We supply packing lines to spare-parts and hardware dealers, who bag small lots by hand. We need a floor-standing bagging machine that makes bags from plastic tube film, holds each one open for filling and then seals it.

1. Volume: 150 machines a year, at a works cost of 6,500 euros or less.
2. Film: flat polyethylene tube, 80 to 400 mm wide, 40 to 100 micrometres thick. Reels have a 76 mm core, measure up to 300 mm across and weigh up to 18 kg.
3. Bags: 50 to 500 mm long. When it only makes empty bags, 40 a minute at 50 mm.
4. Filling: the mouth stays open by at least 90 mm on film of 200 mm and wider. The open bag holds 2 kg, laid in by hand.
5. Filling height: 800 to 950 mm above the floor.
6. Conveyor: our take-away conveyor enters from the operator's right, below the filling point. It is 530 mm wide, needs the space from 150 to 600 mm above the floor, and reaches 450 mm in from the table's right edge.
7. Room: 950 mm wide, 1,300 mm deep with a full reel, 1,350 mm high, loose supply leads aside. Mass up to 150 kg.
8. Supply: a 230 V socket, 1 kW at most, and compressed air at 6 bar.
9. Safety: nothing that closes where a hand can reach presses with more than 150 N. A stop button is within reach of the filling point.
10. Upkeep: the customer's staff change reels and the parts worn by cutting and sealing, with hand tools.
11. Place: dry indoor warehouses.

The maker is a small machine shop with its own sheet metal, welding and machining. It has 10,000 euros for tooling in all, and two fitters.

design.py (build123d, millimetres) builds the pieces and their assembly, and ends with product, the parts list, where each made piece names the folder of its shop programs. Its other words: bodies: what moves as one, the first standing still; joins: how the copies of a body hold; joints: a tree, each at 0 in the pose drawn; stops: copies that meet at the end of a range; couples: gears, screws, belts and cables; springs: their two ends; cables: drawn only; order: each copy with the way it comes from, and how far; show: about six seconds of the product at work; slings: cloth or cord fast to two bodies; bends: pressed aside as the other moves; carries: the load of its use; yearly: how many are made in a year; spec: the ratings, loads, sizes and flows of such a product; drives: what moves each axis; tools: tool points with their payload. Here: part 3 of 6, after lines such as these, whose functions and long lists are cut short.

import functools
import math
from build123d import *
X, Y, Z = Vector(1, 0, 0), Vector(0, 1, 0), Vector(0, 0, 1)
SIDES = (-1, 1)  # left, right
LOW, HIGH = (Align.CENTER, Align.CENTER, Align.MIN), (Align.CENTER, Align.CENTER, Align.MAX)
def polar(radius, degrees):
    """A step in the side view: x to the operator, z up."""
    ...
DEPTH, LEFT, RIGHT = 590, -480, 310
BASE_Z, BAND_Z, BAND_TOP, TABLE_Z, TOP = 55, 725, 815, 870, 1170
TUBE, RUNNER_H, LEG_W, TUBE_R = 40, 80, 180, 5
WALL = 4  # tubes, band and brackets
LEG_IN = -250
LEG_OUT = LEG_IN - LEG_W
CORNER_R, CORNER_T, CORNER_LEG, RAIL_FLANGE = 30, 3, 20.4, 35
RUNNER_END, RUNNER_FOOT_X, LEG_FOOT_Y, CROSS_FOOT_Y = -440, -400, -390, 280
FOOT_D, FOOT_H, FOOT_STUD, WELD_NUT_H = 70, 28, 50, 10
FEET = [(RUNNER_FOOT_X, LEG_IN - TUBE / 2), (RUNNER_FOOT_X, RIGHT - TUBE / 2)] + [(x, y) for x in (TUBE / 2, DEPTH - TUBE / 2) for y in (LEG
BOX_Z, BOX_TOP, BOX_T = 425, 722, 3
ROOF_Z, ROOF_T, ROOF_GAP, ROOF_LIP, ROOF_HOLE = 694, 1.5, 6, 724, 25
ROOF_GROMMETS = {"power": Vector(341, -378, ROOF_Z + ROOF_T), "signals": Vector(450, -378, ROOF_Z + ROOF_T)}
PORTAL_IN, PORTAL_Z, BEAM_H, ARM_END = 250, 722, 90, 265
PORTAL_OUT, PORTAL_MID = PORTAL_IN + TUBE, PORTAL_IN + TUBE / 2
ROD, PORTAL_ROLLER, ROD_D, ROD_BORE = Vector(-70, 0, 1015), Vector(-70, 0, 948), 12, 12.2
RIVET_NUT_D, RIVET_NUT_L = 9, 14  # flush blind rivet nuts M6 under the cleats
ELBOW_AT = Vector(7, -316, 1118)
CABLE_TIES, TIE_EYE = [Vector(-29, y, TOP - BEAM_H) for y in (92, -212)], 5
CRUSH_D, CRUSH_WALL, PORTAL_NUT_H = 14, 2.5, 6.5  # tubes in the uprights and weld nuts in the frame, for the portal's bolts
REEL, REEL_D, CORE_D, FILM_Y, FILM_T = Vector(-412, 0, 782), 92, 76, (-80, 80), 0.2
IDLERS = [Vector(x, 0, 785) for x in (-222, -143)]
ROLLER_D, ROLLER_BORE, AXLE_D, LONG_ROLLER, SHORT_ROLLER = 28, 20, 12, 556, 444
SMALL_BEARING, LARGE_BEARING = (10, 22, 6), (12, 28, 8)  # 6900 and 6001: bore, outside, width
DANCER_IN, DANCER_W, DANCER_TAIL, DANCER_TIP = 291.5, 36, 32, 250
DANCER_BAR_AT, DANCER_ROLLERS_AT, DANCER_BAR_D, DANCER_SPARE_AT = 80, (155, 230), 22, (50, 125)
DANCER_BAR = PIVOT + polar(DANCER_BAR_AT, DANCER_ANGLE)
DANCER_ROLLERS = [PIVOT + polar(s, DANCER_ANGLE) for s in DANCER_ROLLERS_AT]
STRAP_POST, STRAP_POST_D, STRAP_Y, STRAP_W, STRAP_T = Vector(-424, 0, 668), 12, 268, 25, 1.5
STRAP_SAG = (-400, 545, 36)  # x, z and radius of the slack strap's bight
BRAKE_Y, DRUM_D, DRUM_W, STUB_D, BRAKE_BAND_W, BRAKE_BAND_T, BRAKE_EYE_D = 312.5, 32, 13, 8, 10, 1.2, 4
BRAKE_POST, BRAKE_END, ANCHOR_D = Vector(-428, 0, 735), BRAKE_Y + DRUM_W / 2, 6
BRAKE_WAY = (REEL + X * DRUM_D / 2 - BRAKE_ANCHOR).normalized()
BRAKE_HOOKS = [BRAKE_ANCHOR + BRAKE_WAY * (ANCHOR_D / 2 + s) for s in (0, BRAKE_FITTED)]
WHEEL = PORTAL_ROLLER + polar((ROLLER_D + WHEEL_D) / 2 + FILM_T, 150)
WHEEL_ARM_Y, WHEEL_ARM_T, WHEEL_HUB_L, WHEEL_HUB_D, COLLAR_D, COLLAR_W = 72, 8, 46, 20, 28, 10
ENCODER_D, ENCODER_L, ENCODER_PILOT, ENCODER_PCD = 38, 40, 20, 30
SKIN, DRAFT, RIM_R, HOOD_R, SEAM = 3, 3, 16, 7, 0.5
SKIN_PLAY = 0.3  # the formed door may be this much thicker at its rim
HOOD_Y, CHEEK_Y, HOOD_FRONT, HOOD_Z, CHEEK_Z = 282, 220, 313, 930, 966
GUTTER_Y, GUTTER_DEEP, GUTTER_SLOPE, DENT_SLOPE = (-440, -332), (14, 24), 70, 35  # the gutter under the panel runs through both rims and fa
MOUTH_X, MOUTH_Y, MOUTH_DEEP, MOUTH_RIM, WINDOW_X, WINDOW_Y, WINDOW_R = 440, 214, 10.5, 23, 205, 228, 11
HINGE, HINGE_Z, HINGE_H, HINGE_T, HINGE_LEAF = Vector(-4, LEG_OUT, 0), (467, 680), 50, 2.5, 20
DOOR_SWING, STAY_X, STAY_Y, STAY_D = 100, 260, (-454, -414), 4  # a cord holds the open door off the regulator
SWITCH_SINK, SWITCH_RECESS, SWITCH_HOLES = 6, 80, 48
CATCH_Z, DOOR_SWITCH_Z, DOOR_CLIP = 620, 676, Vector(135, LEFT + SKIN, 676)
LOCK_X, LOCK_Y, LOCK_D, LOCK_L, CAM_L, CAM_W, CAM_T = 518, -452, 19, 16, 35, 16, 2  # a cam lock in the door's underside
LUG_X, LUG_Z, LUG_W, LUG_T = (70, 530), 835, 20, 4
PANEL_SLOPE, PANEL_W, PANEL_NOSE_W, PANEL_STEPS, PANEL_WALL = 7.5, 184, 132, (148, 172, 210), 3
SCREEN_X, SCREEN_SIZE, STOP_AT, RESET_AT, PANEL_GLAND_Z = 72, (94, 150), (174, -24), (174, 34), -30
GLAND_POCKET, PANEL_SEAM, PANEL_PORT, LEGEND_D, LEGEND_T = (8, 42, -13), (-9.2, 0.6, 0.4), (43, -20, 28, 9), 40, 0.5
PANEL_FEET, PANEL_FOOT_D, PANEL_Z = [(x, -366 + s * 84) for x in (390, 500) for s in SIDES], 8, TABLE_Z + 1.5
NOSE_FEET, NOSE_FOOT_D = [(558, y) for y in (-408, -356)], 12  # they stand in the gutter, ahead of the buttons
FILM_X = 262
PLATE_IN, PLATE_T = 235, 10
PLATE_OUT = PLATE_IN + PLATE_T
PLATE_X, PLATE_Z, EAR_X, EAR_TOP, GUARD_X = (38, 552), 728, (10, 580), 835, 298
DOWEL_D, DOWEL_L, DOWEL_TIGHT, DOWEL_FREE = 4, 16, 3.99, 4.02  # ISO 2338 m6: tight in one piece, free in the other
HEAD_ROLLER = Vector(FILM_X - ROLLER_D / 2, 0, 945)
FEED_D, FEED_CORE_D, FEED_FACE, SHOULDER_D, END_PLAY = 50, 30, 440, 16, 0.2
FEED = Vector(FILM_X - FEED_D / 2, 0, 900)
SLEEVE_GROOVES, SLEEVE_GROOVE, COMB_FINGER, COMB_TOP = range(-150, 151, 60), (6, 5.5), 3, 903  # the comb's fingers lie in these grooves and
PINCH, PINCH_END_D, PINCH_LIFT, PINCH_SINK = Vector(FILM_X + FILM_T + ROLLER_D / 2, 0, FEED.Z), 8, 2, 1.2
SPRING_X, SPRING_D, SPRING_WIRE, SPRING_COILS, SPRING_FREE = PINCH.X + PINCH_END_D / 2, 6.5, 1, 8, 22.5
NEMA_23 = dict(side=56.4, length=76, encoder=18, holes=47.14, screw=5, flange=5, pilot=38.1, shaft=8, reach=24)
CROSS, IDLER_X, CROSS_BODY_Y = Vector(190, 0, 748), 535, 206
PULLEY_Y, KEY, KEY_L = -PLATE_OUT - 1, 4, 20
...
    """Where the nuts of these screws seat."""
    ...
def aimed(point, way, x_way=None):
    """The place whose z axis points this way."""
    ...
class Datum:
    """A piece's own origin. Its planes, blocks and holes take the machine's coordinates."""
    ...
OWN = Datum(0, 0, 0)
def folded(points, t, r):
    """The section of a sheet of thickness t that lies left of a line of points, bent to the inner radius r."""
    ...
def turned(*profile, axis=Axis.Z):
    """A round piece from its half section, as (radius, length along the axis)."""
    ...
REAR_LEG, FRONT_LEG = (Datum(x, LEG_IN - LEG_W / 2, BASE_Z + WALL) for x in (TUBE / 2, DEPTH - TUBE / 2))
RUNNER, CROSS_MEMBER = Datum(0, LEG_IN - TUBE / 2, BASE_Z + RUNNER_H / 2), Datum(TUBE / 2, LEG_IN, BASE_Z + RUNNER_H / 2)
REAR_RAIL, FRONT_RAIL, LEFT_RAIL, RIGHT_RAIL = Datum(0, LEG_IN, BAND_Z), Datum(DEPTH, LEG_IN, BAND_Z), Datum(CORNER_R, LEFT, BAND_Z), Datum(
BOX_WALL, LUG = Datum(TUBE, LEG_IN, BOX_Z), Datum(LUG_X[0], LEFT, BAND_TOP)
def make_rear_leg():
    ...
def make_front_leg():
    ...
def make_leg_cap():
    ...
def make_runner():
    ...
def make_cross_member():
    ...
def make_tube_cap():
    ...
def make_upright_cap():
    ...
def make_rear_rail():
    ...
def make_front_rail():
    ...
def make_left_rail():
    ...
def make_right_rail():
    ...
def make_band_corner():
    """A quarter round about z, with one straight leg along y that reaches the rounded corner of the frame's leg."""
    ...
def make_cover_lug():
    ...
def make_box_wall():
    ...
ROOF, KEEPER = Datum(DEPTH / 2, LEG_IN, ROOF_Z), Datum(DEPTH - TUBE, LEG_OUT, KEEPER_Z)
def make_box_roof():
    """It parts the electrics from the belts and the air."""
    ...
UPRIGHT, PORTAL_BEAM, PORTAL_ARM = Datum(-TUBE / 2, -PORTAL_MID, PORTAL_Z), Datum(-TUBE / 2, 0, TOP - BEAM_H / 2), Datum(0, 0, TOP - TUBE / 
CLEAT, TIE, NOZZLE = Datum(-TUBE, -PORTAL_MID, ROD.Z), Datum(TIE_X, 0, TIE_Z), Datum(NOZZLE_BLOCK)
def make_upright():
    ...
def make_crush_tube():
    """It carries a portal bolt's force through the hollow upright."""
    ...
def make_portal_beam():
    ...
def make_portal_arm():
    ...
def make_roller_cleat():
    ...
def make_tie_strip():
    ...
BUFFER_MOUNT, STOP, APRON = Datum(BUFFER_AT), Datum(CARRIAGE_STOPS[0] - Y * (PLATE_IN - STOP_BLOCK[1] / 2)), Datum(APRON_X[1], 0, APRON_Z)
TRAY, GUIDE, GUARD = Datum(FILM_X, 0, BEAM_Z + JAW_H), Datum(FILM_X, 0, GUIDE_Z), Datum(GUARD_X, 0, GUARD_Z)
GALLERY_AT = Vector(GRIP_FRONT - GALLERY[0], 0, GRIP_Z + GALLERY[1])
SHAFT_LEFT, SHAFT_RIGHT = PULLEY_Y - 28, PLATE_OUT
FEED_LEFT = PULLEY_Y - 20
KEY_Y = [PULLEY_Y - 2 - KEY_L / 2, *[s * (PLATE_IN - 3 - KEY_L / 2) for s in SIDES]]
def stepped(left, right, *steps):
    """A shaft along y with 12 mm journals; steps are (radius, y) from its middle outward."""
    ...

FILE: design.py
def make_feed_shaft():
    shoulder, r = PLATE_IN - END_PLAY / 2, LARGE_BEARING[0] / 2
    with BuildPart() as shaft:
        add(stepped(FEED_LEFT, SHAFT_RIGHT, (FEED_CORE_D / 2, FEED_FACE / 2 - 1), (FEED_CORE_D / 2 - 1, FEED_FACE / 2), (SHOULDER_D / 2, FEED_FACE / 2), (SHOULDER_D / 2, shoulder), (r, shoulder)))
        Datum(0, 0, 0).block((-r, r), (FEED_LEFT, PULLEY_Y), (r - 0.5, r), Mode.SUBTRACT)  # flat for the set screw
    return shaft.part


SLEEVE_BORE = FEED_CORE_D + 0.2  # room for the glue


def make_feed_sleeve():
    with BuildPart() as sleeve:
        with BuildSketch():
            Circle(FEED_D / 2)
            Circle(SLEEVE_BORE / 2, mode=Mode.SUBTRACT)
        extrude(amount=FEED_FACE / 2, both=True)
        with BuildSketch(Plane.XZ):
            with Locations(*[(FEED_D / 2, z) for z in SLEEVE_GROOVES]):
                Rectangle(2 * SLEEVE_GROOVE[1], SLEEVE_GROOVE[0])
        revolve(axis=Axis.Z, mode=Mode.SUBTRACT)
    return sleeve.part


def make_cross_shaft():
    r = LARGE_BEARING[0] / 2
    with BuildPart() as shaft:
        add(stepped(SHAFT_LEFT, SHAFT_RIGHT, (SHOULDER_D / 2, CROSS_BODY_Y), (r, CROSS_BODY_Y)))
        with BuildSketch(Plane.XY.offset(r - 2.5)):  # keyways to DIN 6885
            with Locations(*[(0, y) for y in KEY_Y]):
                SlotOverall(KEY_L, KEY, rotation=90)
        extrude(amount=KEY, mode=Mode.SUBTRACT)
    return shaft.part


def make_tray():
    o, top, flank = TRAY, BEAM_Z + JAW_H + THIN, ARM_OUT + ARM_LAND + THIN
    with BuildPart() as tray:
        o.block((BEAM_X + 1, TRAY_END), (2 * THIN - flank, flank - 2 * THIN), (top - THIN, top))
        extrude(o.front(TRAY_SIDE_X[0]) * folded([(flank, TRAY_SIDE_Z), (flank, top), (-flank, top), (-flank, TRAY_SIDE_Z)], THIN, THIN), TRAY_SIDE_X[1] - TRAY_SIDE_X[0], X)
        o.clear(TRAY_SCREWS)
    return tray.part


def make_mouth_frame():
    """It covers the tray's end and sides, and lies under the rim of the cover's window."""
    o, top, flank, bend = APRON, APRON_Z + APRON_T, PLATE_OUT + APRON_T, 2 * APRON_T
    with BuildPart() as frame:
        extrude(o.front(APRON_SIDE_X[0]) * folded([(flank, APRON_SIDE_Z), (flank, top), (-flank, top), (-flank, APRON_SIDE_Z)], APRON_T, APRON_T), APRON_SIDE_X[1] - APRON_SIDE_X[0], X)
        extrude(o.side(0) * folded([(APRON_X[0], APRON_Z), (APRON_X[2], APRON_Z), (APRON_X[2], TABLE_Z - SKIN - SEAM)], APRON_T, APRON_T), flank - bend, Y, both=True)
        with BuildSketch(o.plan(APRON_Z)):
            with Locations((APRON_X[0], 0)):
                RectangleRounded(2 * (APRON_X[1] - APRON_X[0]), 2 * MOUTH_Y, WINDOW_R)
        extrude(amount=APRON_T, mode=Mode.SUBTRACT)
        o.clear(APRON_SCREWS)
    return frame.part


def film_guide(foot, top):
    """A wall beside the film between the nip and the jaws, with a foot that is screwed to both side plates."""
    o, back = GUIDE, FILM_X - GUIDE_DEEP
    with BuildPart() as guide:
        extrude(o.side(0) * folded([(back, GUIDE_Z), (foot, GUIDE_Z), top], THIN, THIN), SEAM_L / 2 + 5, Y, both=True)
        extrude(o.front(back) * folded([(-PLATE_IN, GUIDE_Z + 18), (-PLATE_IN, GUIDE_Z), (PLATE_IN, GUIDE_Z), (PLATE_IN, GUIDE_Z + 18)], THIN, THIN), GUIDE_DEEP - 8, X)
        o.clear(GUIDE_SCREWS)
    return guide.part


def make_film_guide():
    foot = FILM_X - FUNNEL_GAP
    return film_guide(foot, (foot - (FUNNEL_TOP - GUIDE_Z) * math.tan(math.radians(FUNNEL_LEAN)), FUNNEL_TOP))


def make_film_comb():
    o, face = GUIDE, FILM_X - GUIDE_GAP
    with BuildPart() as comb:
        add(film_guide(face, (face, GUIDE_TOP)))
        for y in SLEEVE_GROOVES:
            o.block((face - THIN, face), (y - COMB_FINGER / 2, y + COMB_FINGER / 2), (GUIDE_TOP, COMB_TOP))
    return comb.part


LIP = Vector(GUARD_X + THIN, 0, GUARD_TOP)
SCALE_W, SCALE_T, SCALE_STEP, TICK_W = 16, 1.5, 10, 0.15


def make_guard():
    o, tip = GUARD, LIP + polar(GUARD_LIP, LIP_ANGLE)
    with BuildPart() as guard:
        extrude(o.side(0) * folded([(LIP.X, GUARD_Z), (LIP.X, LIP.Z), (tip.X, tip.Z)], THIN, THIN), CHEEK_Y + 2, Y, both=True)
        o.block((GUARD_X, LIP.X), (-PLATE_OUT - 2, PLATE_OUT + 2), (GUARD_Z, GUARD_TOP - 3))
        o.clear(GUARD_SCREWS)
    return guard.part


def make_pinch_spring():
    return sleeve(SPRING_D, SPRING_D - 2 * SPRING_WIRE, 0, GUARD_X - SPRING_X)


def scale_ticks():
    """Where each tick of the film scale lies along it, and its length."""
    return [(SCALE_STEP * k, 10 if k % 5 == 0 else 6) for k in range(-20, 21)]


def make_film_scale():
    with BuildPart() as strip:
        Box(SEAM_L + 10, SCALE_W, SCALE_T, align=LOW)
        with BuildSketch(Plane.XY.offset(SCALE_T)):
            for x, length in scale_ticks():
                with Locations((x, SCALE_W / 2 - 1 - length / 2)):
                    Rectangle(TICK_W, length)
        extrude(amount=-0.3, mode=Mode.SUBTRACT)
    return strip.part


# ---- Bought parts, drawn simply
def rod(d, z0, z1, mode=Mode.ADD):
    with Locations((0, 0, (z0 + z1) / 2)):
        Cylinder(d / 2, abs(z1 - z0), mode=mode)


def hexagon(flats, z0, z1):
    with BuildPart() as prism:
        with BuildSketch(Plane.XY.offset(z0)):
            RegularPolygon(flats / 2, 6, major_radius=False)
        extrude(amount=z1 - z0)
    return prism.part


@functools.cache
def make_screw(kind, d, length):
    head = {"Cap": {3: 5.5, 4: 7, 5: 8.5, 6: 10, 8: 13}, "Button": {3: 5.7, 4: 7.6, 5: 9.5, 6: 10.5}}.get(kind, {}).get(d)
    tip = min(0.12 * d, 0.6)
    shank = [(0, -length), (d / 2 - tip, -length), (d / 2, tip - length)]
    with BuildPart() as screw:
        if kind == "Cap":
            add(turned(*shank, (d / 2, 0), (head / 2, 0), (head / 2, 0.9 * d), (0.45 * head, d), (0, d)))
            add(hexagon({3: 2.5, 4: 3, 5: 4, 6: 5, 8: 6}[d], 0.45 * d, d), mode=Mode.SUBTRACT)
        elif kind == "Button":
            add(turned(*shank, (d / 2, 0), (head / 2, 0), (head / 2, 0.08 * d), (0.45 * head, 0.22 * d), (0.35 * d, 0.55 * d), (0, 0.55 * d)))
            add(hexagon({3: 2, 4: 2.5, 5: 3, 6: 4}[d], 0.2 * d, d), mode=Mode.SUBTRACT)
        elif kind == "Sunk":
            add(turned(*shank, (d / 2, -0.62 * d), (1.12 * d, 0), (0, 0)))
            add(hexagon({3: 2, 4: 2.5}[d], -0.44 * d, 0), mode=Mode.SUBTRACT)
        elif kind == "Set":
            add(turned(*shank, (d / 2, 0), (0, 0)))
            add(hexagon(d / 2, -0.45 * d, 0), mode=Mode.SUBTRACT)
        else:
            add(turned(*shank, (d / 2, 0), (0, 0)))
            add(hexagon(1.6 * d, 0, 0.64 * d))
    return screw.part


@functools.cache
def nut(d, flats, height):
    with BuildPart() as part:
        add(hexagon(flats, 0, height))
        rod(d, 0, height, Mode.SUBTRACT)
    return part.part


def make_rivet_nut():  # drawn without the bulge that setting it raises behind the wall
    return turned((3, 0), (RIVET_NUT_D / 2, 0), (RIVET_NUT_D / 2, RIVET_NUT_L), (3, RIVET_NUT_L))


@functools.cache
def lock_nut(d):
    flats, body, height = {4: (7, 3.2, 5), 8: (13, 6.8, 9.2)}[d]
    with BuildPart() as part:
        add(nut(d, flats, body))
        add(turned((d / 2, body), (0.47 * flats, body), (0.4 * flats, height), (d / 2, height)))
    return part.part


@functools.cache
def flange_nut(d):
    flats, flange = {5: (8, 11.8), 6: (10, 14.2)}[d]
    with BuildPart() as part:
        add(nut(d, flats, d))
        add(turned((d / 2, 0), (flange / 2, 0), (flange / 2, 1), (flats / 2 - 0.2, 1.8), (d / 2, 1.8)))
    return part.part


@functools.cache
def sleeve(outside, bore, z0, z1):
    return turned((bore / 2, z0), (outside / 2, z0), (outside / 2, z1), (bore / 2, z1))


def bearing_rings(size, inner):
    bore, outside, width = size
    return sleeve(inner, bore, 0, width), sleeve(outside, inner + 0.1, 0, width)


def make_foot_base():
    return turned((0, 0), (FOOT_D / 2, 0), (FOOT_D / 2, 9), (FOOT_D / 2 - 4, 13), (16, 15), (12, 21), (6, 21), (6, 10), (0, 10))


def make_foot_stud():
    with BuildPart() as stud:
        rod(12, 10, FOOT_H + FOOT_STUD)
        add(hexagon(17, 21, FOOT_H))
    return stud.part


def make_buffer():
    return turned((0, -6), (2, -6), (2, 0), (BUFFER_D / 2, 0), (BUFFER_D / 2, BUFFER_H), (0, BUFFER_H))


def make_dowel():
    r = DOWEL_D / 2
    return turned((0, 0), (r - 0.4, 0), (r, 0.4), (r, DOWEL_L - 0.4), (r - 0.4, DOWEL_L), (0, DOWEL_L))


def make_safety_edge():
    """A hollow rubber profile round a contact strip; its back lies on x = 0."""
    deep, length, height = SAFETY_EDGE
    with BuildPart() as edge:
        Box(deep, length, height, align=(Align.MIN, Align.CENTER, Align.MIN))
        fillet(edge.edges().filter_by(Axis.Y).group_by(Axis.X)[-1], 4)
    return edge.part


def make_lock_barrel():
    """Its head seats on z = 0."""
    with BuildPart() as barrel:
        add(turned((6.1, -3), (10, -3), (11.5, -1), (11.5, 0), (LOCK_D / 2, 0), (LOCK_D / 2, LOCK_L - 0.2), (6.1, LOCK_L - 0.2)))
    return barrel.part


def make_lock_cam():
    """The plug with its keyway, and the cam along x."""
    with BuildPart() as cam:
        rod(12, -3, LOCK_L + CAM_T + 2)
        with BuildSketch(Plane.XY.offset(LOCK_L)):
            SlotCenterPoint(((CAM_L - CAM_W / 2) / 2, 0), (0, 0), CAM_W)
        extrude(amount=CAM_T)
        OWN.block((-4, 4), (-1, 1), (-3, 12), Mode.SUBTRACT)
    return cam.part


def make_start_socket():
    with BuildPart() as socket_:
        add(turned((0, -10), (8, -10), (8, 0), (6, 0), (6, 12), (4.2, 12), (4.2, 4), (0, 4)))
        add(nut(12, 19, 4))
    return socket_.part


def make_spring_anchor():
    """Its shoulder seats on z = 0."""
    top = BRAKE_END - DANCER_IN - WALL + 1
    with BuildPart() as anchor:
        add(turned((0, -11), (2, -11), (2, 0), (ANCHOR_D / 2, 0), (ANCHOR_D / 2, top), (4.5, top), (4.5, top + 1.5), (0, top + 1.5)))
        add(hexagon(8, 0, 5))
    return anchor.part


def make_pivot_screw():
    """Shoulder screw ISO 7379: the shoulder's step lies on z = 0."""
    with BuildPart() as screw:
        add(turned((0, -13), (4, -13), (4, 0), (4.98, 0), (4.98, 6), (8, 6), (8, 13), (0, 13)))
        add(hexagon(5, 9, 13), mode=Mode.SUBTRACT)
    return screw.part


def make_pivot_bush():
    return turned((5.02, -1), (9, -1), (9, 0), (6.02, 0), (6.02, WALL), (5.02, WALL))


def make_clamping_lever():
    """The stud's tip lies on z = 0."""
    with BuildPart() as lever:
        add(turned((0, 0), (3, 0), (3, 16), (7, 16), (7, 24), (9, 24), (10, 42), (0, 44)))
        with BuildSketch(Plane.XZ) as handle:
            Polygon((0, 30), (60, 46), (66, 50), (62, 55), (0, 42), align=None)
            fillet(handle.vertices().group_by(Axis.X)[-1], 3)
        extrude(amount=6, both=True)
    return lever.part


def make_film_reel():
    return sleeve(REEL_D, CORE_D, 0, FILM_Y[1] - FILM_Y[0])


def web(wheels, thickness, closed=False):
    """The outline of a band that runs over wheels: (x, z, radius), the radius negative where it turns clockwise round one."""
    def edge(out):
        rounds = [(Vector(x, z), r + math.copysign(out, r) if closed else r + (out if r > 0 else out - thickness)) for x, z, r in wheels]
        lines = []
        for (a, ra), (b, rb) in list(zip(rounds, rounds[1:] + rounds[:1]))[:None if closed else -1]:
            way = (b - a).normalized().rotate(Axis.Z, math.degrees(math.asin((ra - rb) / (b - a).length)))
            lines.append((a + way.cross(Z) * ra, b + way.cross(Z) * rb, way))
        arcs = [Edge.make_tangent_arc(one[1], one[2], two[0]) for one, two in list(zip(lines, lines[1:] + lines[:1]))[:None if closed else -1]]
        return [Edge.make_line(a, b) for a, b, _ in lines] + arcs, lines[0][0], lines[-1][1]

    (inner, a0, a1), (outer, b0, b1) = edge(0), edge(thickness)
    if closed:
        return Face(Wire(outer), [Wire(inner)])
    return Face(Wire([*inner, *outer, Edge.make_line(a0, b0), Edge.make_line(a1, b1)]))


def wheel_at(point, radius):
    return point.X, point.Z, radius


def make_film_web():
    """From the reel through the dancer and over the portal roller to the nip."""
    r = ROLLER_D / 2
    path = [wheel_at(REEL, -REEL_D / 2), wheel_at(IDLERS[0], -r), wheel_at(DANCER_ROLLERS[0], r), wheel_at(IDLERS[1], -r), wheel_at(DANCER_ROLLERS[1], r),
            wheel_at(PORTAL_ROLLER, -r), wheel_at(HEAD_ROLLER, -r), (FILM_X - r, GUIDE_Z, -r)]
    with BuildPart() as film:
        extrude(Plane.XZ.offset(-FILM_Y[0]) * web(path, FILM_T), FILM_Y[1] - FILM_Y[0], Y)
    return film.part

def make_dancer_strap():
    """A sewn loop at each end: one on the post, one on the dancer's bar."""
    post, bar = STRAP_POST_D / 2 + 0.05, DANCER_BAR_D / 2 + 0.05
    with BuildPart() as strap:
        extrude(Plane.XZ * web([wheel_at(STRAP_POST, post + 0.2), STRAP_SAG, wheel_at(DANCER_BAR, bar + 0.2)], STRAP_T - 0.4), STRAP_W / 2, Y, both=True)
        for centre, r in ((STRAP_POST, post), (DANCER_BAR, bar)):
            with BuildSketch(Plane.XZ):
                with Locations((centre.X, centre.Z)):
                    Circle(r + STRAP_T)
                    Circle(r, mode=Mode.SUBTRACT)
            extrude(amount=STRAP_W / 2, both=True)
    return strap.part


def make_brake_band():
    """From its post over the drum to the spring; the reel drags it away from the post."""
    eye = BRAKE_HOOKS[1] + BRAKE_WAY * (BRAKE_EYE_D / 2 + BRAKE_BAND_T)
    loops = (BRAKE_POST, STRAP_POST_D / 2 + 0.05), (eye, BRAKE_EYE_D / 2)
    with BuildPart() as band:
        path = [wheel_at(BRAKE_POST, -loops[0][1] - 0.1), wheel_at(REEL, -DRUM_D / 2), wheel_at(eye, -loops[1][1] - 0.1)]
        extrude(Plane.XZ * web(path, BRAKE_BAND_T - 0.2), BRAKE_BAND_W / 2, Y, both=True)
        for centre, r in loops:
            with BuildSketch(Plane.XZ):
                with Locations((centre.X, centre.Z)):
                    Circle(r + BRAKE_BAND_T)
                    Circle(r, mode=Mode.SUBTRACT)
            extrude(amount=BRAKE_BAND_W / 2, both=True)
    return band.part


def make_wheel_centre():
    with BuildPart() as wheel:
        add(turned((3, -3), (8, -3), (8, -1.5), (21, -1.5), (21, -5), (24.5, -5), (24.5, 5), (21, 5), (21, 1.5), (8, 1.5), (8, 12), (3, 12)))
        with PolarLocations(14.5, 5):
            Cylinder(5.5, 4, mode=Mode.SUBTRACT)
        OWN.holes(4, [(0, 0, 8.5)], X, 9)
    return wheel.part


def make_encoder_body():
    """Its face lies on z = 0, the shaft points along -z."""
    with BuildPart() as body:
        add(turned((3.1, -4), (ENCODER_PILOT / 2 - 0.02, -4), (ENCODER_PILOT / 2 - 0.02, 0), (ENCODER_D / 2, 0), (ENCODER_D / 2, ENCODER_L - 2), (ENCODER_D / 2 - 2, ENCODER_L), (0, ENCODER_L), (0, 10), (3.1, 10)))
        with Locations(aimed((0, 0, ENCODER_L - 10), X)):
            rod(9, 0, ENCODER_D / 2 + 9)
        OWN.holes(3, ENCODER_HOLES, Z, 6)
    return body.part


ENCODER_HOLES = [(p.Z - WHEEL.Z, p.X - WHEEL.X, 0) for p, _ in ENCODER_SCREWS.spots]


def make_encoder_shaft():
    with BuildPart() as shaft:
        rod(6, -27, 9.9)
        OWN.block((2.5, 3), (-3, 3), (-27, -8), Mode.SUBTRACT)
    return shaft.part


LEFT_HOSE = [(225, -34, 1120), (225, -58, 1108), (226, -92, 1086), (226, -122, 1086), (226, -145, 1110), (226, -158, 1138), (226, -180, 1146), (226, -203, 1132), (226, -224, 1110), (226, -250, 1106)]
RIGHT_HOSE = [(225, 34, 1120), (232, 70, 1124), (246, 110, 1118), (254, 138, 1088), (255, 158, 1048), (256, 186, 1030), (258, 214, 1042), (260, 236, 1056)]


def segmented_hose(points):
    """Ball-and-socket links of 1/4 inch bore."""
    path = Edge.make_spline([Vector(p) - Vector(points[0]) for p in points], tangents=[Y * math.copysign(1, points[0][1])] * 2)
    count = round(path.length / 14)
    joints = [path.position_at(k / count) for k in range(count + 1)]
    with BuildPart() as hose:
        for a, b in zip(joints, joints[1:]):
            step = (b - a).length
            start, end = (0 if a == joints[0] else -2), (step if b == joints[-1] else step + 0.5)
            with Locations(aimed(a, b - a)):
                add(turned((0, start), (6.2, start), (8, 3), (7.6, 6), (4.8, step - 3), (4.8, end), (0, end)))
        for point, way in ((joints[0], -1), (joints[-1], 1)):
            with Locations(aimed(point, Y * way * math.copysign(1, points[0][1]))):
                rod(9, -3, 0)
                rod(30, 0, 5, Mode.SUBTRACT)
    return hose.part


def make_hose_connector():
    with BuildPart() as connector:
        add(turned((3, -7), (G_EIGHTH / 2, -7), (G_EIGHTH / 2, 0), (7, 0), (7.5, 9), (5, 14), (3, 14)))
        add(nut(6, 14, 5))
    return connector.part


def make_flat_nozzle():
    with BuildPart() as nozzle:
        add(turned((0, 0), (6.5, 0), (8, 5), (7, 11), (4.5, 15), (0, 15)))
        with BuildSketch(Plane.XY.offset(14)):
            Rectangle(9, 9)
        with BuildSketch(Plane.XY.offset(36)):
            Rectangle(30, 4)
        loft()
        OWN.block((-13, 13), (-0.6, 0.6), (33, 36), Mode.SUBTRACT)
    return nozzle.part


@functools.cache
def push_in(thread, tube, elbow):
    """A push-in fitting; its port face lies on z = 0, and an elbow's tube leaves along x."""
    body, reach = tube + 5, 4 if thread == 5 else 7
    with BuildPart() as fitting:
        rod(thread, -reach, 0)
        add(hexagon(8 if thread == 5 else 13, 0, 4))
        if elbow:
            rod(body - 1, 4, 5 + body)
            with Locations(aimed((0, 0, 5 + body / 2), X)):
                rod(body - 0.4, 0, 14)
                rod(tube + 0.2, 0, 14, Mode.SUBTRACT)
            rod(thread / 2, -reach, 5 + body / 2, Mode.SUBTRACT)
        else:
            rod(body, 4, 16)
            rod(tube + 0.2, 4, 16, Mode.SUBTRACT)
            rod(thread / 2, -reach, 4, Mode.SUBTRACT)
    return fitting.part


def make_union_elbow():
    """For 8 mm tube, with a fixing eye; the legs run along -x and y."""
    with BuildPart() as union:
        Sphere(6.9)
        for way, length in ((-X, 22), (Y, 42)):
            with Locations(aimed((0, 0, 0), way)):
                rod(13, 0, length)
        OWN.block((-7, -4), (32, 44), (-19, 0))
        OWN.block((-7, 0), (32, 40), (-5, 0))
        for way, length in ((-X, 22), (Y, 44)):
            with Locations(aimed((0, 0, 0), way)):
                rod(8.2, 8, length, Mode.SUBTRACT)
        Datum(ELBOW_AT).clear(ELBOW_SCREW)
    return union.part


def make_cable_clamp():
    with BuildPart() as clamp:
        Box(22, 12, 22, align=LOW)
        with Locations((0, 0, 15)):
            Box(16, 12, 8, mode=Mode.SUBTRACT)
    return clamp.part


def make_cable_tie():
    """Its base sticks under z = 0."""
    with BuildPart() as tie:
        Box(12, 12, 2, align=HIGH)
        with Locations(aimed((0, 0, -TIE_EYE), Y)):
            rod(7, -1.5, 1.5)
            rod(4.2, -1.5, 1.5, Mode.SUBTRACT)
    return tie.part


def make_panel_foot():
    with BuildPart() as foot:
        rod(PANEL_FOOT_D, 0, PANEL_Z - TABLE_Z)
    return foot.part


def make_nose_foot():
    """It hangs from z = 0 to the gutter's floor."""
    floor = TABLE_Z - GUTTER_DEEP[0] - (GUTTER_DEEP[1] - GUTTER_DEEP[0]) * (NOSE_FEET[0][0] - NOSE_FOOT_D / 2 + 5) / (DEPTH + 10)
    return turned((0, floor - PANEL_Z), (NOSE_FOOT_D / 2, floor - PANEL_Z), (NOSE_FOOT_D / 2, 0), (2, 0), (2, 10), (0, 10))


def make_port_plug():
    with BuildPart() as plug:
        add(turned((0, -4), (2.5, -4), (2.5, 0), (4, 0), (4, 2.5), (0, 2.5)))
        add(hexagon(2.5, 0, 2.5), mode=Mode.SUBTRACT)
    return plug.part


def make_suction_cup():
    with BuildPart() as cup:
        add(turned((1.1, -4.5), (2.5, -4.5), (2.5, 0), (3.5, 0), (4.2, 3), (4.2, 7), (CUP_D / 2, CUP_H - 0.6), (CUP_D / 2, CUP_H), (CUP_D / 2 - 0.8, CUP_H), (3, CUP_H - 2.2), (1.1, CUP_H - 2.2)))
        add(nut(2.2, 8, 3))
    return cup.part


def make_oval_cup():
    """On a hollow stem; its lip lies in the plane of the round cups'."""
    lip = GRIP_BAR[0] + CUP_H
    with BuildPart() as cup:
        add(turned((0, -4.5), (2.5, -4.5), (2.5, 0), (4, 0), (4, lip - 6), (0, lip - 6)))
        add(hexagon(10, 0, 5))
        for mode, sections in ((Mode.ADD, ((lip - 7, 10), (lip, 0))), (Mode.SUBTRACT, ((lip - 2.2, 13), (lip, 1.6)))):
            for z, less in sections:
                with BuildSketch(Plane.XY.offset(z)):
                    SlotOverall(OVAL_L - less, CUP_D - less, rotation=90)
            loft(mode=mode)
        rod(2.2, -4.5, lip, Mode.SUBTRACT)
    return cup.part


def stepper_body(size):
    """The flange's face lies on z = 0, the shaft points along z."""
    side, back = size["side"], size["length"]
    corners = [(a * size["holes"] / 2, b * size["holes"] / 2) for a in SIDES for b in SIDES]
    with BuildPart() as motor:
        Box(side, side, back, align=HIGH)
        chamfer(motor.edges().filter_by(Axis.Z), side / 16)
        with Locations(*[(x * 1.2, y * 1.2, -size["flange"]) for x, y in corners]):  # room for the screws' heads
            Box(size["holes"] * 0.2 + size["screw"] * 2, size["holes"] * 0.2 + size["screw"] * 2, back, align=HIGH, mode=Mode.SUBTRACT)
        rod(side * 0.8, -back - size["encoder"], -back)
        rod(size["pilot"], 0, 1.6)
        rod(size["shaft"] + 0.2, -20, 2, Mode.SUBTRACT)
        OWN.holes(size["screw"] + 0.3, [(x, y, 0) for x, y in corners], -Z, size["flange"])
    return motor.part


def stepper_shaft(size):
    r = size["shaft"] / 2
    with BuildPart() as shaft:
        rod(2 * r, -19.9, size["reach"])
        if size is NEMA_23:
            OWN.block((r - 0.5, r), (-r, r), (6, size["reach"]), Mode.SUBTRACT)
        else:
            OWN.block((0, r + 2), (-2.5, 2.5), (12, size["reach"] - 2))  # its key
    return shaft.part


def pulley(size, key=0, boss=False, hub=True, flanged=True):
    """The hub's end lies on z = 0; the set screw and the keyway lie toward x."""
    pitch, teeth, belt, bore, hub_d, hub_l, flange, under = size
    tip, length = pitch * teeth / 2 / math.pi - under, hub_l + 2 * flange + belt + 1 + (belt != 16)
    with BuildPart() as wheel:
        with BuildSketch(Plane.XY.offset(hub_l + flange)):
            Circle(tip)
            with PolarLocations(tip, teeth):
                Rectangle(0.5 * pitch, 0.45 * pitch, mode=Mode.SUBTRACT)
        extrude(amount=length - hub_l - 2 * flange)
        for z in (hub_l, length - flange):
            rod(2 * tip + 5 if flanged else hub_d, z, z + flange)
        if hub:
            rod(hub_d, 0, hub_l)
            OWN.holes(4, [(0, 0, hub_l / 2)], X, hub_d)
        if boss:
            rod(SHOULDER_D, END_PLAY / 2 - 1, 0)
        rod(bore, -1, length, Mode.SUBTRACT)
        if key:
            OWN.block((0, bore / 2 + key / 2 + 0.1), (-key / 2, key / 2), (-1, length), Mode.SUBTRACT)
    return wheel.part


def make_idler_stud():
    """Its collar seats on z = 0."""
    with BuildPart() as stud:
        add(turned((0, -20), (4, -20), (4, 0), (9, 0), (9, 8.9), (5.95, 8.9), (5.95, 29.1), (8, 29.1), (8, 32), (0, 32)))
        add(hexagon(6, 27, 32), mode=Mode.SUBTRACT)
    return stud.part


def toothed_belt(a, b, small, large, thickness):
    """A belt's back, about y = 0; its teeth lie in the pulleys' grooves."""
    wheels = [wheel_at(p - a, size[0] * size[1] / 2 / math.pi - size[7]) for p, size in ((a, small), (b, large))]
    with BuildPart() as belt:
        extrude(Plane.XZ * web(wheels, thickness, closed=True), small[2] / 2, Y, both=True)
    return belt.part


def make_key():
    with BuildPart() as key:
        with BuildSketch():
            SlotOverall(KEY_L, KEY, rotation=90)
        extrude(amount=KEY)
    return key.part


def rail_section(play):
    with BuildSketch() as section:
        half = [(7.5 + play, -play), (7.5 + play, 4.5), (6.3 + play, 5.8), (6.3 + play, 6.8), (7.5 + play, 8), (7.5 + play, 10 + play)]
        Polygon(*half, *[(-y, z) for y, z in half[::-1]], align=None)
    return Plane.YZ * section.sketch


RAIL_HOLES = [(seat.X - RAIL_X, 0, 0) for seat, _ in RAIL_SCREWS.spots[:10]]
BLOCK_SPOTS = [(a * BLOCK_HOLES / 2, b * BLOCK_HOLES / 2, BLOCK_H) for a in SIDES for b in SIDES]


def make_rail():
    with BuildPart() as rail:
        extrude(rail_section(0), RAIL_L / 2, X, both=True)
        OWN.holes(4, RAIL_HOLES, Z, 7.5)
    return rail.part


def make_rail_block():
    with BuildPart() as block:
        OWN.block((-21.7, 21.7), (-16, 16), (4, BLOCK_H))
        OWN.block((-BLOCK_L / 2, BLOCK_L / 2), (-15.5, 15.5), (4, BLOCK_H - 0.6))
        extrude(rail_section(0.05), BLOCK_L, X, both=True, mode=Mode.SUBTRACT)
        OWN.holes(3, BLOCK_SPOTS, -Z, 5)
    return block.part


SEAL_SPOTS = [(a * SEAL_HOLES / 2, b * SEAL_HOLES / 2, 0) for a in SIDES for b in SIDES]
SEAL_PORTS = [(0, -SEAL_SIDE / 2, z) for z in (SEAL_PORT, SEAL_BODY - SEAL_PORT)]


def make_seal_cylinder():
    """The rear face lies on z = 0, the ports face -y."""
    with BuildPart() as body:
        with BuildSketch():
            RectangleRounded(SEAL_SIDE, SEAL_SIDE, 4.7)
        extrude(amount=SEAL_BODY)
        with Locations(*[(s * SEAL_SIDE / 2, 0, SEAL_BODY / 2) for s in SIDES]):  # grooves of the switches
            Box(8, 5.2, SEAL_BODY - 4 * SEAL_PORT, mode=Mode.SUBTRACT)
        OWN.holes(5.1, SEAL_SPOTS, Z, SEAL_BODY)
        OWN.holes(6, SEAL_SPOTS, Z, 12)
        OWN.holes(G_EIGHTH, SEAL_PORTS, Y, 7.5)
        rod(12.1, 2 * SEAL_PORT, SEAL_BODY, Mode.SUBTRACT)
    return body.part


def make_seal_rod():
    top = SEAL_BODY + SEAL_ROD
    return turned((0, 2 * SEAL_PORT), (6, 2 * SEAL_PORT), (6, top), (4, top), (4, top - 14), (0, top - 14))


COUPLING_L = JAW_X - BRIDGE_X[1] - SEAL_BODY - SEAL_ROD


def make_floating_joint():
    with BuildPart() as joint:
        add(turned((0, -12), (4, -12), (4, 0), (6, 0), (6, 6), (4, 6), (4, 10), (10, 10), (10, COUPLING_L - 8), (6, COUPLING_L - 8), (6, COUPLING_L), (4, COUPLING_L), (4, COUPLING_L + 11), (0, COUPLING_L + 11)))
        add(hexagon(13, 0, 6))
        add(hexagon(13, COUPLING_L - 8, COUPLING_L))
    return joint.part


def twin_ports(size):
    """Rear and front port, with the way each faces: on top of the knife's cylinders, in the flanks of the grippers'."""
    width, height, length, gap, plate = size[:5]
    rear, front = -plate - gap - length + 9, -plate - gap - 9
    if size is KNIFE_CYLINDER:
        return [(Vector(rear + 6, 0, height), Z), (Vector(front, 0, height), Z)]
    return [(Vector(rear, -width / 2, height / 2), -Y), (Vector(front - 12, width / 2, height / 2), Y)]


def twin_body(size):
    """It lies on z = 0; the tool plate's face is at x = 0."""
    width, height, length, gap, plate, rod_d, apart, holes, screw, back = size
    with BuildPart() as body:
        OWN.block((-plate - gap - length, -plate - gap), (-width / 2, width / 2), (0, height))
        OWN.holes(rod_d + 0.1, [(-plate - gap, s * apart / 2, height / 2) for s in SIDES], -X, length - 14)
        OWN.holes(CLEARANCE[screw], [(-back, s * holes / 2, height) for s in SIDES], -Z, height)
        OWN.holes(2 * screw - 0.2, [(-back, s * holes / 2, height) for s in SIDES], -Z, screw + 1)
        for port, way in twin_ports(size):
            OWN.holes(5, [port], -way, 4.5)
    return body.part


def twin_plate(size):
    width, height, length, gap, plate, rod_d, apart = size[:7]
    with BuildPart() as slide:
        OWN.block((-plate, 0), (0.5 - width / 2, width / 2 - 0.5), (1, height))
        with Locations(*[aimed((-plate, s * apart / 2, height / 2), -X) for s in SIDES]):
            rod(rod_d, 0, gap + length - 14)
        if size is KNIFE_CYLINDER:
            OWN.holes(4, [(-4, s * 21, height) for s in SIDES], -Z, 8)
        else:
            OWN.holes(3, [(0, s * 13, height / 2 - 4) for s in SIDES], -X, 7)
    return slide.part


def make_safety_switch():
    return turned((0, 0), (SENSOR_D / 2, 0), (SENSOR_D / 2, 44), (3, 50), (0, 50))


def make_heater():
    """The band in its sleeve, with an eye at each end; it lies on x = 0."""
    with BuildPart() as heater:
        with BuildSketch(Plane.YZ):
            Rectangle(2 * TERMINAL_POST_Y, NOSE_H)
            with Locations(*[(s * TERMINAL_POST_Y, 0) for s in SIDES]):
                Circle(BAND_EYE / 2)
                Circle(CLEARANCE[3] / 2, mode=Mode.SUBTRACT)
        extrude(amount=BAND_T)
    return heater.part


def make_band_terminal():
    """An insulated post whose sprung tip takes up the hot band's growth; its inside is not drawn."""
    top = BAND_X - BAR_X
    with BuildPart() as post:
        add(turned((0, -8), (2, -8), (2, 0), (TERMINAL_POST_D / 2, 0), (TERMINAL_POST_D / 2, top - 6), (BAND_EYE / 2, top - 6), (BAND_EYE / 2, top), (0, top)))
        OWN.holes(3, [(0, 0, top)], -Z, 7)
    return post.part


CLIP_EYE = Vector(9.5, 0, 4.8)


def make_lead_clip():
    """Its foot lies on z = 0, round the screw."""
    with BuildPart() as clip:
        OWN.block((-5, CLIP_EYE.X), (-6, 6), (0, 1.6))
        with Locations(aimed(CLIP_EYE, Y)):
            rod(2 * CLIP_EYE.Z - 0.2, -6, 6)
            rod(8, -6, 6, Mode.SUBTRACT)
        rod(CLEARANCE[4], 0, 1.6, Mode.SUBTRACT)
    return clip.part


# the terminal's outlets on its top: x, y and tube
TERMINAL_PORTS = {"knife": [(x, s * y, 4) for s in SIDES for x, y in ((52, 85), (70, 76))], "seal": [(x, s * 103, 6) for s in SIDES for x in (52, 70)],
                  "rear gripper": [(70, -30, 4), (70, 30, 4), (70, -48, 4), (70, -62, 4), (70, 62, 4)]}


def make_valve_terminal():
    o = Datum(TERMINAL_X[0], 0, BRIDGE_Z[1])
    with BuildPart() as terminal:
        o.block(TERMINAL_X, (-TERMINAL_Y, TERMINAL_Y), (BRIDGE_Z[1], TERMINAL_TOP))
        o.block(BRIDGE_X, (-TERMINAL_Y - 15, TERMINAL_Y + 15), (BRIDGE_Z[1], BRIDGE_Z[1] + 5))
        for k in range(-3, 4):  # joints between the valve slices
            o.block((TERMINAL_X[1] - 1, TERMINAL_X[1]), (28 * k - 0.5, 28 * k + 0.5), (BRIDGE_Z[1] + 8, TERMINAL_TOP), Mode.SUBTRACT)
        for x, y, tube in sum(TERMINAL_PORTS.values(), []):
            o.holes(tube + 0.2, [(x, y, TERMINAL_TOP)], -Z, 8)
        o.clear(TERMINAL_SCREWS)
    return terminal.part


def make_regulator_body():
    """About its own upright axis, with the ports along y."""
    with BuildPart() as body:
        Box(40, 40, 2 * (REGULATOR_SHELF - REGULATOR.Z))
        chamfer(body.edges().filter_by(Axis.Z), 5)
        rod(30, 0, 38)
        with Locations(aimed((0, 0, 0), -X)):
            rod(11, 0, 30)
        with Locations(aimed((0, 0, 0), Y)):  # tee at the outlet
            rod(15, 0, 48)
        with Locations((0, 42, 0)):
            rod(13, -22, 54)
        with Locations(aimed((0, 42, 52), -X)):
            rod(13.5, -6, 16)
        with Locations(aimed((0, 0, 0), -Y)):  # elbow and shut-off valve at the inlet
            rod(16, 0, 56)
        with Locations(aimed((0, -48, 0), -X)):
            rod(15, 0, 34)
        with Locations((-34, -48, 0)):
            add(turned((0, -32), (9.5, -32), (9.5, 24), (7, 28), (7, 38), (3, 42), (0, 42)))
            add(hexagon(21, -32, -16))
    return body.part


def make_regulator_knob():
    with BuildPart() as knob:
        add(turned((0, 38), (15, 38), (17, 42), (16, 80), (13, 84), (0, 84)))
        with PolarLocations(17.5, 10):
            rod(4, 48, 84, Mode.SUBTRACT)
    return knob.part


def make_regulator_bowl():
    top = REGULATOR.Z - REGULATOR_SHELF
    return turned((0, top - 86), (4, top - 86), (4, top - 74), (12, top - 70), (16, top - 60), (16, top), (14, top), (14, top - 59), (11, top - 67), (0, top - 70))


def make_gauge_case():
    return turned((0, 30), (18, 30), (21, 33), (21, 52), (19, 52), (19, 48), (0, 48))


def make_gauge_dial():
    with BuildPart() as dial:
        rod(38, 48, 50.5)
        with PolarLocations(15.5, 11, 45, 297):
            with Locations((0, 0, 50.5)):
                Box(4, 0.6, 0.6, mode=Mode.SUBTRACT)
        OWN.block((-14, 4), (-0.6, 0.6), (50.5, 51.2))
    return dial.part


def make_air_coupler():
    return turned((0, -32), (9, -32), (9, -40), (12.5, -42), (12.5, -80), (10, -84), (6, -84), (6, -104), (8, -104), (8, -122), (0, -122))


REGULATOR_BRACKET = Datum(0, REGULATOR.Y, REGULATOR_SHELF)


def make_regulator_bracket():
    o = REGULATOR_BRACKET
    with BuildPart() as part:
        extrude(o.side(REGULATOR.Y) * folded([(REGULATOR.X - 22, REGULATOR_SHELF), (0, REGULATOR_SHELF), (0, 798)], REGULATOR_T, REGULATOR_T), 33, Y, both=True)
        o.holes(30.5, [(REGULATOR.X, REGULATOR.Y, REGULATOR_SHELF)], Z, REGULATOR_T)
        o.clear(REGULATOR_SCREWS)
    return part.part


TIE_RODS = [(-25, -50, z) for z in (-12, 12)]


def make_blow_valve_ends():
    """The base, end plates, fittings and silencer of the valve block; it seats on y = 0."""
    with BuildPart() as ends:
        OWN.block((-48, 34), (-6, 0), (-26, 28))
        OWN.block((-34, 34), (-30, 0), (-26, 28))
        with BuildSketch(Plane.YZ.offset(-34)):
            Polygon((0, -26), (0, 28), (-58, 28), (-74, 14), (-74, -26), align=None)
        extrude(amount=9, dir=X)
        OWN.block((16, 34), (-66, 0), (-26, 28))
        for x, d, top in ((-6, 15, 44), (12, 12, 72), (28, 13, 42)):
            with Locations((x, -22, 0)):
                rod(d, 0, top)
        with Locations(aimed((28, -22, 38), X)):
            rod(13.5, -6, 18)
        with Locations(*[aimed(p, X) for p in TIE_RODS]):
            rod(4, 0, 41)
        Datum(BLOW_VALVE).clear(BLOW_SCREWS)
    return ends.part


def make_blow_valve_slices():
    with BuildPart() as slices:
        with BuildSketch(Plane.YZ.offset(-25)):
            Polygon((-30, -24), (-30, 27), (-60, 27), (-76, 13), (-76, -24), align=None)
        extrude(amount=41, dir=X)
        for x in (-11, 3):
            OWN.block((x - 0.5, x + 0.5), (-77, -60), (-25, 28), Mode.SUBTRACT)
        OWN.holes(4, TIE_RODS, X, 41)
    return slices.part


@functools.cache
def gland(thread):
    with BuildPart() as part:
        add(turned((thread / 2 - 3, -10), (thread / 2, -10), (thread / 2, 0), (thread / 2 + 1, 0), (thread / 2 + 1, 6), (thread / 2 + 2.5, 7), (thread / 2 + 2.5, 19), (thread / 2, 24), (thread / 2 - 3, 24)))
        add(nut(thread - 6, thread + 4, 4))
    return part.part


def make_conduit_gland():
    with BuildPart() as part:
        add(turned((8, -10), (10, -10), (10, 0), (12, 0), (12, 26), (9.2, 26), (9.2, 5), (8, 5)))
        add(nut(16, 25, 5))
    return part.part


def snap_plug(hole, wall, bore=0):
    """A blanking plug or a grommet: its flange lies on z = 0, its barb behind the wall."""
    r = hole / 2
    return turned((bore / 2, 2), (r + 1, 2), (r + 2.5, 0), (r, 0), (r, -wall), (r + 0.5, -wall), (r - 0.5, -wall - 3), (max(bore / 2, r - 2), -wall - 3), *([] if bore else [(r - 2, 0), (0, 0)]))


def hinge_leaf(moving):
    """About the pin's axis: the fixed leaf lies along y, the door's along -y."""
    s, face = -1 if moving else 1, -HINGE.X - (LEAN + SKIN_PLAY if moving else 0)
    with BuildPart() as leaf:
        OWN.block((face - HINGE_T, face), (s * 4.5, s * HINGE_LEAF), (-HINGE_H / 2, HINGE_H / 2))
        for z0, z1 in ([(-8.4, 8.4)] if moving else [(-HINGE_H / 2, -8.5), (8.5, HINGE_H / 2)]):
            rod(7.8, z0, z1)
            OWN.block((face - HINGE_T, face), (0, s * 5), (z0, z1))
        if moving:
            rod(4.1, -9, 9, Mode.SUBTRACT)
        else:
            rod(4, -HINGE_H / 2, HINGE_H / 2)
        OWN.holes(CLEARANCE[4], [(face, s * 13, z) for z in (-16, 16)], -X, HINGE_T)
    return leaf.part


def make_catch():
    o = Datum(DEPTH - TUBE, LEG_OUT, CATCH_Z)
    with BuildPart() as catch:
        o.block((DEPTH - TUBE - 14, DEPTH - TUBE), (LEFT + SKIN + 1.5, LEG_OUT + 22), (CATCH_Z - 21, CATCH_Z + 21))
        o.clear(CATCH_SCREWS)
    return catch.part


def make_door_switch():
    o = Datum(DEPTH - TUBE, LEG_OUT, DOOR_SWITCH_Z)
    with BuildPart() as switch:
        o.block((DEPTH - TUBE - 14, DEPTH - TUBE), (LEFT + SKIN + 16, LEG_OUT + 30), (DOOR_SWITCH_Z - 10, DOOR_SWITCH_Z + 10))
        o.clear(DOOR_SWITCH_SCREWS)
    return switch.part


def make_door_magnet():
    with BuildPart() as magnet:
        Box(14, 13, 20)
    return magnet.part


STAY_BIGHT = 190


def make_door_stay():
    """A cord with an eye at each end; it lies folded on the floor of the box."""
    eyes = [place * Pos(0, 0, -EYE_T / 2) for screws in STAY_SCREWS for place in nut_places(screws)]
    level, r = BOX_Z + BOX_T + STAY_D + 1, (STAY_Y[1] - STAY_Y[0]) / 2
    with BuildPart() as stay:
        with BuildLine(Plane.XY.offset(level)):
            FilletPolyline((STAY_X + 12, STAY_Y[0]), (STAY_X + STAY_BIGHT + r, STAY_Y[0]), (STAY_X + STAY_BIGHT + r, STAY_Y[1]), (STAY_X + 12, STAY_Y[1]), radius=r - 1)
        with BuildSketch(Plane((STAY_X + 12, STAY_Y[0], level), Y, X)):
            Circle(STAY_D / 2)
        sweep()
        for eye in eyes:
            with Locations(eye):
                Cylinder(4.5, EYE_T)
                OWN.block((0, 20), (-3, 3), (-EYE_T / 2, EYE_T / 2))
                OWN.block((10, 20), (-3, 3), (0, level + STAY_D - 1 - eye.position.Z))
                Cylinder(CLEARANCE[4] / 2, EYE_T, mode=Mode.SUBTRACT)
    return stay.part


def make_catch_plate():
    with BuildPart() as plate:
        Box(16, 1.5, 42)
    return plate.part


SWITCH_SPOTS = [(a * SWITCH_HOLES / 2, b * SWITCH_HOLES / 2, 0) for a in SIDES for b in SIDES]


def make_switch_plate():
    with BuildPart() as plate:
        Box(66, 66, 6, align=LOW)
        fillet(plate.edges().filter_by(Axis.Z), 3)
        OWN.holes(CLEARANCE[4], SWITCH_SPOTS, Z, 6)
        rod(8, 0, 6, Mode.SUBTRACT)
    return plate.part


def make_switch_knob():
    with BuildPart() as knob:
        add(turned((0, -SKIN), (3, -SKIN), (3, 6), (24, 6), (23, 16), (18, 20), (0, 20)))
        with BuildSketch(Plane.XY.offset(12)):
            RectangleRounded(54, 15, 4)
        extrude(amount=26, taper=5)
        OWN.holes(8, [(14, -10, 29)], Y, 20)  # padlock eye
    return knob.part


def make_switch_body():
    with BuildPart() as body:
        OWN.block((-29, 29), (-29, 29), (-SKIN - 20, -SKIN))
        OWN.block((-22, 22), (-26, 26), (-SKIN - 46, -SKIN))
        OWN.holes(4, [(x, y, -SKIN) for x, y, _ in SWITCH_SPOTS], -Z, 10)
    return body.part


def make_display():
    """Its glass fills the window; its frame is bonded behind the housing's face."""
    with BuildPart() as display:
        Box(SCREEN_SIZE[0] - 2, SCREEN_SIZE[1] - 2, PANEL_WALL, align=HIGH)
        with Locations((0, 0, -PANEL_WALL)):
            Box(SCREEN_SIZE[0] + 4, SCREEN_SIZE[1] + 14, 6, align=HIGH)
            Box(SCREEN_SIZE[0] - 10, SCREEN_SIZE[1] - 30, 22, align=HIGH)
    return display.part


def make_button_body():
    """A short 22 mm operator with its contacts."""
    return turned((0, -24), (9.5, -24), (9.5, -12), (11, -12), (11, 0), (14.5, 0), (14.5, 4), (13, 8), (0, 8))


def make_stop_head():
    return turned((0, 8), (11, 8), (11, 22), (18, 24), (20, 27), (20, 32), (16, 35), (0, 36))


def make_mains_plug():
    """The cable enters at z = 0; the pins point along -z."""
    with BuildPart() as plug:
        add(turned((0, -42), (4.5, -42), (4.5, 0), (7, 0), (9, -22), (13, -26), (18, -62), (20, -66), (20, -70), (18.4, -70), (18.4, -88), (0, -88)))
        with Locations((-9.5, 0, 0), (9.5, 0, 0)):
            rod(4.8, -107, -88)
    return plug.part


def cased(width, height, depth, holes=(), feet=0, foot_t=0, slots=0):
    """A cased unit on the mounting plate (z = 0), with tapped holes in its back or two feet along y."""
    with BuildPart() as case:
        Box(width, height, depth, align=LOW)
        if feet:
            Box(min(width, 30), 2 * feet + 12, foot_t, align=LOW)
            OWN.holes(CLEARANCE[4], [(0, s * feet, 0) for s in SIDES], Z, foot_t)
        if holes:
            OWN.holes(4, holes, Z, 5)
        if slots:
            with Locations((0, 0, depth)):
                with GridLocations(width / (slots + 1), 1, slots, 1):
                    Box(width / (slots + 1) / 2, height * 0.7, 2, mode=Mode.SUBTRACT)
    return case.part


def make_din_rail():
    """35 x 7.5 to EN 60715."""
    with BuildPart() as rail:
        half = [(13.5, 0), (13.5, 6.5), (17.5, 6.5), (17.5, 7.5), (12.5, 7.5), (12.5, 1)]
        with BuildSketch(Plane.YZ):
            Polygon(*half, *[(-y, z) for y, z in half[::-1]], align=None)
        extrude(amount=DIN_L / 2, both=True)
        OWN.holes(CLEARANCE[4], [(s * (DIN_L / 2 - 7), 0, 0) for s in SIDES], Z, 1)
    return rail.part


def din_unit(width, height, depth):
    """It snaps on the rail's lips."""
    with BuildPart() as unit:
        OWN.block((-width / 2, width / 2), (-height / 2, height / 2), (4.5, depth * 0.7))
        OWN.block((-width / 2, width / 2), (-22, 22), (4.5, depth))
        OWN.block((-width, width), (-17, 17), (0, 7.5), Mode.SUBTRACT)
        OWN.block((-width, width), (-17.5, 17.5), (6.5, 7.5), Mode.SUBTRACT)
    return unit.part


def standoff(d, flats, height, stud=0):
    with BuildPart() as part:
        add(hexagon(flats, 0, height))
        if stud:
            rod(d, -stud, 0)
        rod(d, 2 if stud else 0, height, Mode.SUBTRACT)
    return part.part


# ---- Places and names
ROLLER_PLACES = {"idler 1": IDLERS[0], "idler 2": IDLERS[1], "dancer roller 1": DANCER_ROLLERS[0], "dancer roller 2": DANCER_ROLLERS[1], "portal roller": PORTAL_ROLLER, "head roller": HEAD_ROLLER, "pinch roller": PINCH}
ROLLER_LENGTHS = [LONG_ROLLER] * 4 + [SHORT_ROLLER] * 3
ROLLER_BEARINGS = [aimed(p + Y * s * (length / 2 - SMALL_BEARING[2] - 1), Y * s) for p, length in zip(ROLLER_PLACES.values(), ROLLER_LENGTHS) for s in SIDES]
PLATE_BEARINGS = [aimed(p + Y * s * PLATE_IN, Y * s) for p in (FEED, CROSS) for s in SIDES]
SPRING_Y = [s * (PLATE_IN + PLATE_T / 2) for s in SIDES]
BELT_IDLER = Vector(IDLER_X, 0, CROSS.Z)
LEVER_WAYS = [polar(1, 35), polar(-1, 35)]
DISC_PLACES = [aimed(REEL + Y * y, Y * s, way.cross(Y * s)) for s, y, way in zip(SIDES, FILM_Y, LEVER_WAYS)]
ENCODER = aimed(WHEEL + Y * (WHEEL_ARM_Y + WHEEL_ARM_T / 2), Y, Z)
INLET = REGULATOR + Vector(-34, -48, 0)
PLUG_AT, PLUG_WAY = Vector(-652, -340, 614), Vector(0.1, -0.4, -0.9)
GRIPPERS = (Location(), ACROSS)
GRIP_CYLINDER_AT = Pos(GRIP_FACE, 0, DECK_Z)
KNIFE_CYLINDERS = [Pos(KNIFE_FACE, s * KNIFE_Y, DECK_Z) for s in SIDES]
SEAL_CYLINDERS = [aimed((BRIDGE_X[1], s * SEAL_Y, SEAL_Z), X, -Y) for s in SIDES]
SEAL_TOP = SEAL_Z + SEAL_SIDE / 2
SEAL_ELBOW_WAYS = [Vector(-0.8, -s * 0.6, 0) for s in SIDES]
GRIP_ELBOWS = [side * place for side, size, ways in zip(GRIPPERS, (LONG_GRIP_CYLINDER, GRIP_CYLINDER), ((Z, -X), (Z, Z)))
               for place in (*[GRIP_CYLINDER_AT * aimed(port, out, way) for (port, out), way in zip(twin_ports(size), ways)], aimed(GALLERY_AT - Y * GRIP_BAR[1] / 2, -Y, -X))]
CUP_FITTINGS = [side * aimed((GRIP_FACE, s * OVAL_Y, GRIP_Z), -X, Z) for side in GRIPPERS for s in SIDES]
DOWELS = BRIDGE_DOWELS + JAW_DOWELS + BEAM_DOWELS
PANEL_GLAND = Vector(GLAND_POCKET[0], 0, PANEL_GLAND_Z)
DIN_UNITS = {"Circuit breaker": (-73, 36, 82, 75), "Contactor": (-30, 45, 78, 87), "Safety relay": (17, 45, 99, 114), "Terminal strip": (66, 48, 56, 47)}  # place on the rail, width, height, depth


def mounted(centre, along=0):
    return aimed((centre[0] + along, MOUNT_Y, centre[1]), -Y, X)

def screws(kind, d, length):
    return [(aimed(seat, -way), make_screw(kind, d, length)) for s in SCREW_SETS if (s.kind, s.d, s.length) == (kind, d, length) for seat, way in s.spots]


def of(piece, *numbers):
    """The names of copies; a pair (first, last) stands for all between."""
    return [f"{piece}-{k}" for n in numbers or (1,) for k in (range(n[0], n[1] + 1) if isinstance(n, tuple) else [n])]


def one(*pieces, n=1):
    return [f"{piece}-{n}" for piece in pieces]


def pair(*pieces):
    return [f"{piece}-{n}" for piece in pieces for n in (1, 2)]


def xyz(point):
    return [round(c, 3) + 0.0 for c in Vector(point)]


if __name__ == "__main__":
    small_rings, large_rings = bearing_rings(SMALL_BEARING, 13.8), bearing_rings(LARGE_BEARING, 17.1)
    corner, corner_z = make_band_corner(), (BAND_Z + BAND_TOP) / 2
    assembly = Compound(children=[
        REAR_LEG.place * make_rear_leg(),  # Rear leg-1
        FRONT_LEG.place * make_front_leg(),  # Front leg-1
        *[Pos(leg.at.X, leg.at.Y, z) * make_leg_cap() for leg in (REAR_LEG, FRONT_LEG) for z in (BASE_Z, BAND_TOP - WALL)],  # Leg cap
        *[Pos(x, LEG_IN, CROSS_MEMBER.at.Z) * make_cross_member() for x in (TUBE / 2, DEPTH - TUBE / 2)],  # Cross member
        *[Pos(0, y, RUNNER.at.Z) * make_runner() for _, y in FEET[:2]],  # Runner
        *[aimed((x, RIGHT - WALL, RUNNER.at.Z), Y, X) * make_tube_cap() for x in (TUBE / 2, DEPTH - TUBE / 2)],  # Tube cap
        *[aimed((RUNNER_END, y, RUNNER.at.Z), X, Y) * make_tube_cap() for _, y in FEET[:2]],  # Tube cap
        REAR_RAIL.place * make_rear_rail(),  # Rear rail-1
        FRONT_RAIL.place * make_front_rail(),  # Front rail-1
        LEFT_RAIL.place * make_left_rail(),  # Left rail-1
        RIGHT_RAIL.place * make_right_rail(),  # Right rail-1
        *[aimed((x, LEFT + CORNER_R, corner_z), Z * -s, X * -s) * corner for s, x in zip(SIDES, (CORNER_R, DEPTH - CORNER_R))],  # Band corner
        *[aimed((x, RIGHT - CORNER_R, corner_z), Z * -s, -Y) * corner for s, x in zip(SIDES, (CORNER_R, DEPTH - CORNER_R))],  # Band corner
        *[Location((x, y, BAND_TOP), turn) * make_cover_lug() for y, turn in ((LEFT, 0), (RIGHT, 180)) for x in LUG_X],  # Cover lug
        BOX_WALL.place * make_box_wall(),  # Box wall-1
        ROOF.place * make_box_roof(),  # Box roof-1
        *[Pos(p) * snap_plug(ROOF_HOLE, ROOF_T, ROOF_HOLE - 5) for p in ROOF_GROMMETS.values()],  # Roof grommet
        *[Pos(x, y, BASE_Z - WELD_NUT_H) * nut(12, 19, WELD_NUT_H) for x, y in FEET],  # Weld nut
        *[place * nut(8, 14, PORTAL_NUT_H) for place in nut_places(PORTAL_SCREWS)],  # Portal weld nut
        *[Pos(x, y, BASE_Z - WELD_NUT_H - 6) * nut(12, 18, 6) for x, y in FEET],  # Foot nut
        *[Pos(x, y) * make_foot_stud() for x, y in FEET],  # Foot stud
        *[Pos(x, y) * make_foot_base() for x, y in FEET],  # Foot base
        *[Pos(-TUBE / 2, s * PORTAL_MID, PORTAL_Z) * make_upright() for s in SIDES],  # Upright
        *[Pos(-TUBE / 2, s * PORTAL_MID, TOP - WALL) * make_upright_cap() for s in SIDES],  # Upright cap
        *[aimed(seat + X * WALL, X) * make_crush_tube() for seat, _ in PORTAL_SCREWS.spots],  # Crush tube
        PORTAL_BEAM.place * make_portal_beam(),  # Portal beam-1
        *[Pos(p) * make_cable_tie() for p in CABLE_TIES],  # Cable tie
        PORTAL_ARM.place * make_portal_arm(),  # Portal arm-1
        aimed((ARM_END - WALL, 0, PORTAL_ARM.at.Z), X, Z) * make_tube_cap(),  # Tube cap-5
        *[aimed((-TUBE, s * PORTAL_MID, p.Z), Z * -s, X) * make_roller_cleat() for p in (PORTAL_ROLLER, ROD) for s in SIDES],  # Roller cleat
        *[place * make_rivet_nut() for place in nut_places(CLEAT_SCREWS)],  # Rivet nut
        TIE.place * make_tie_strip(),  # Tie strip-1
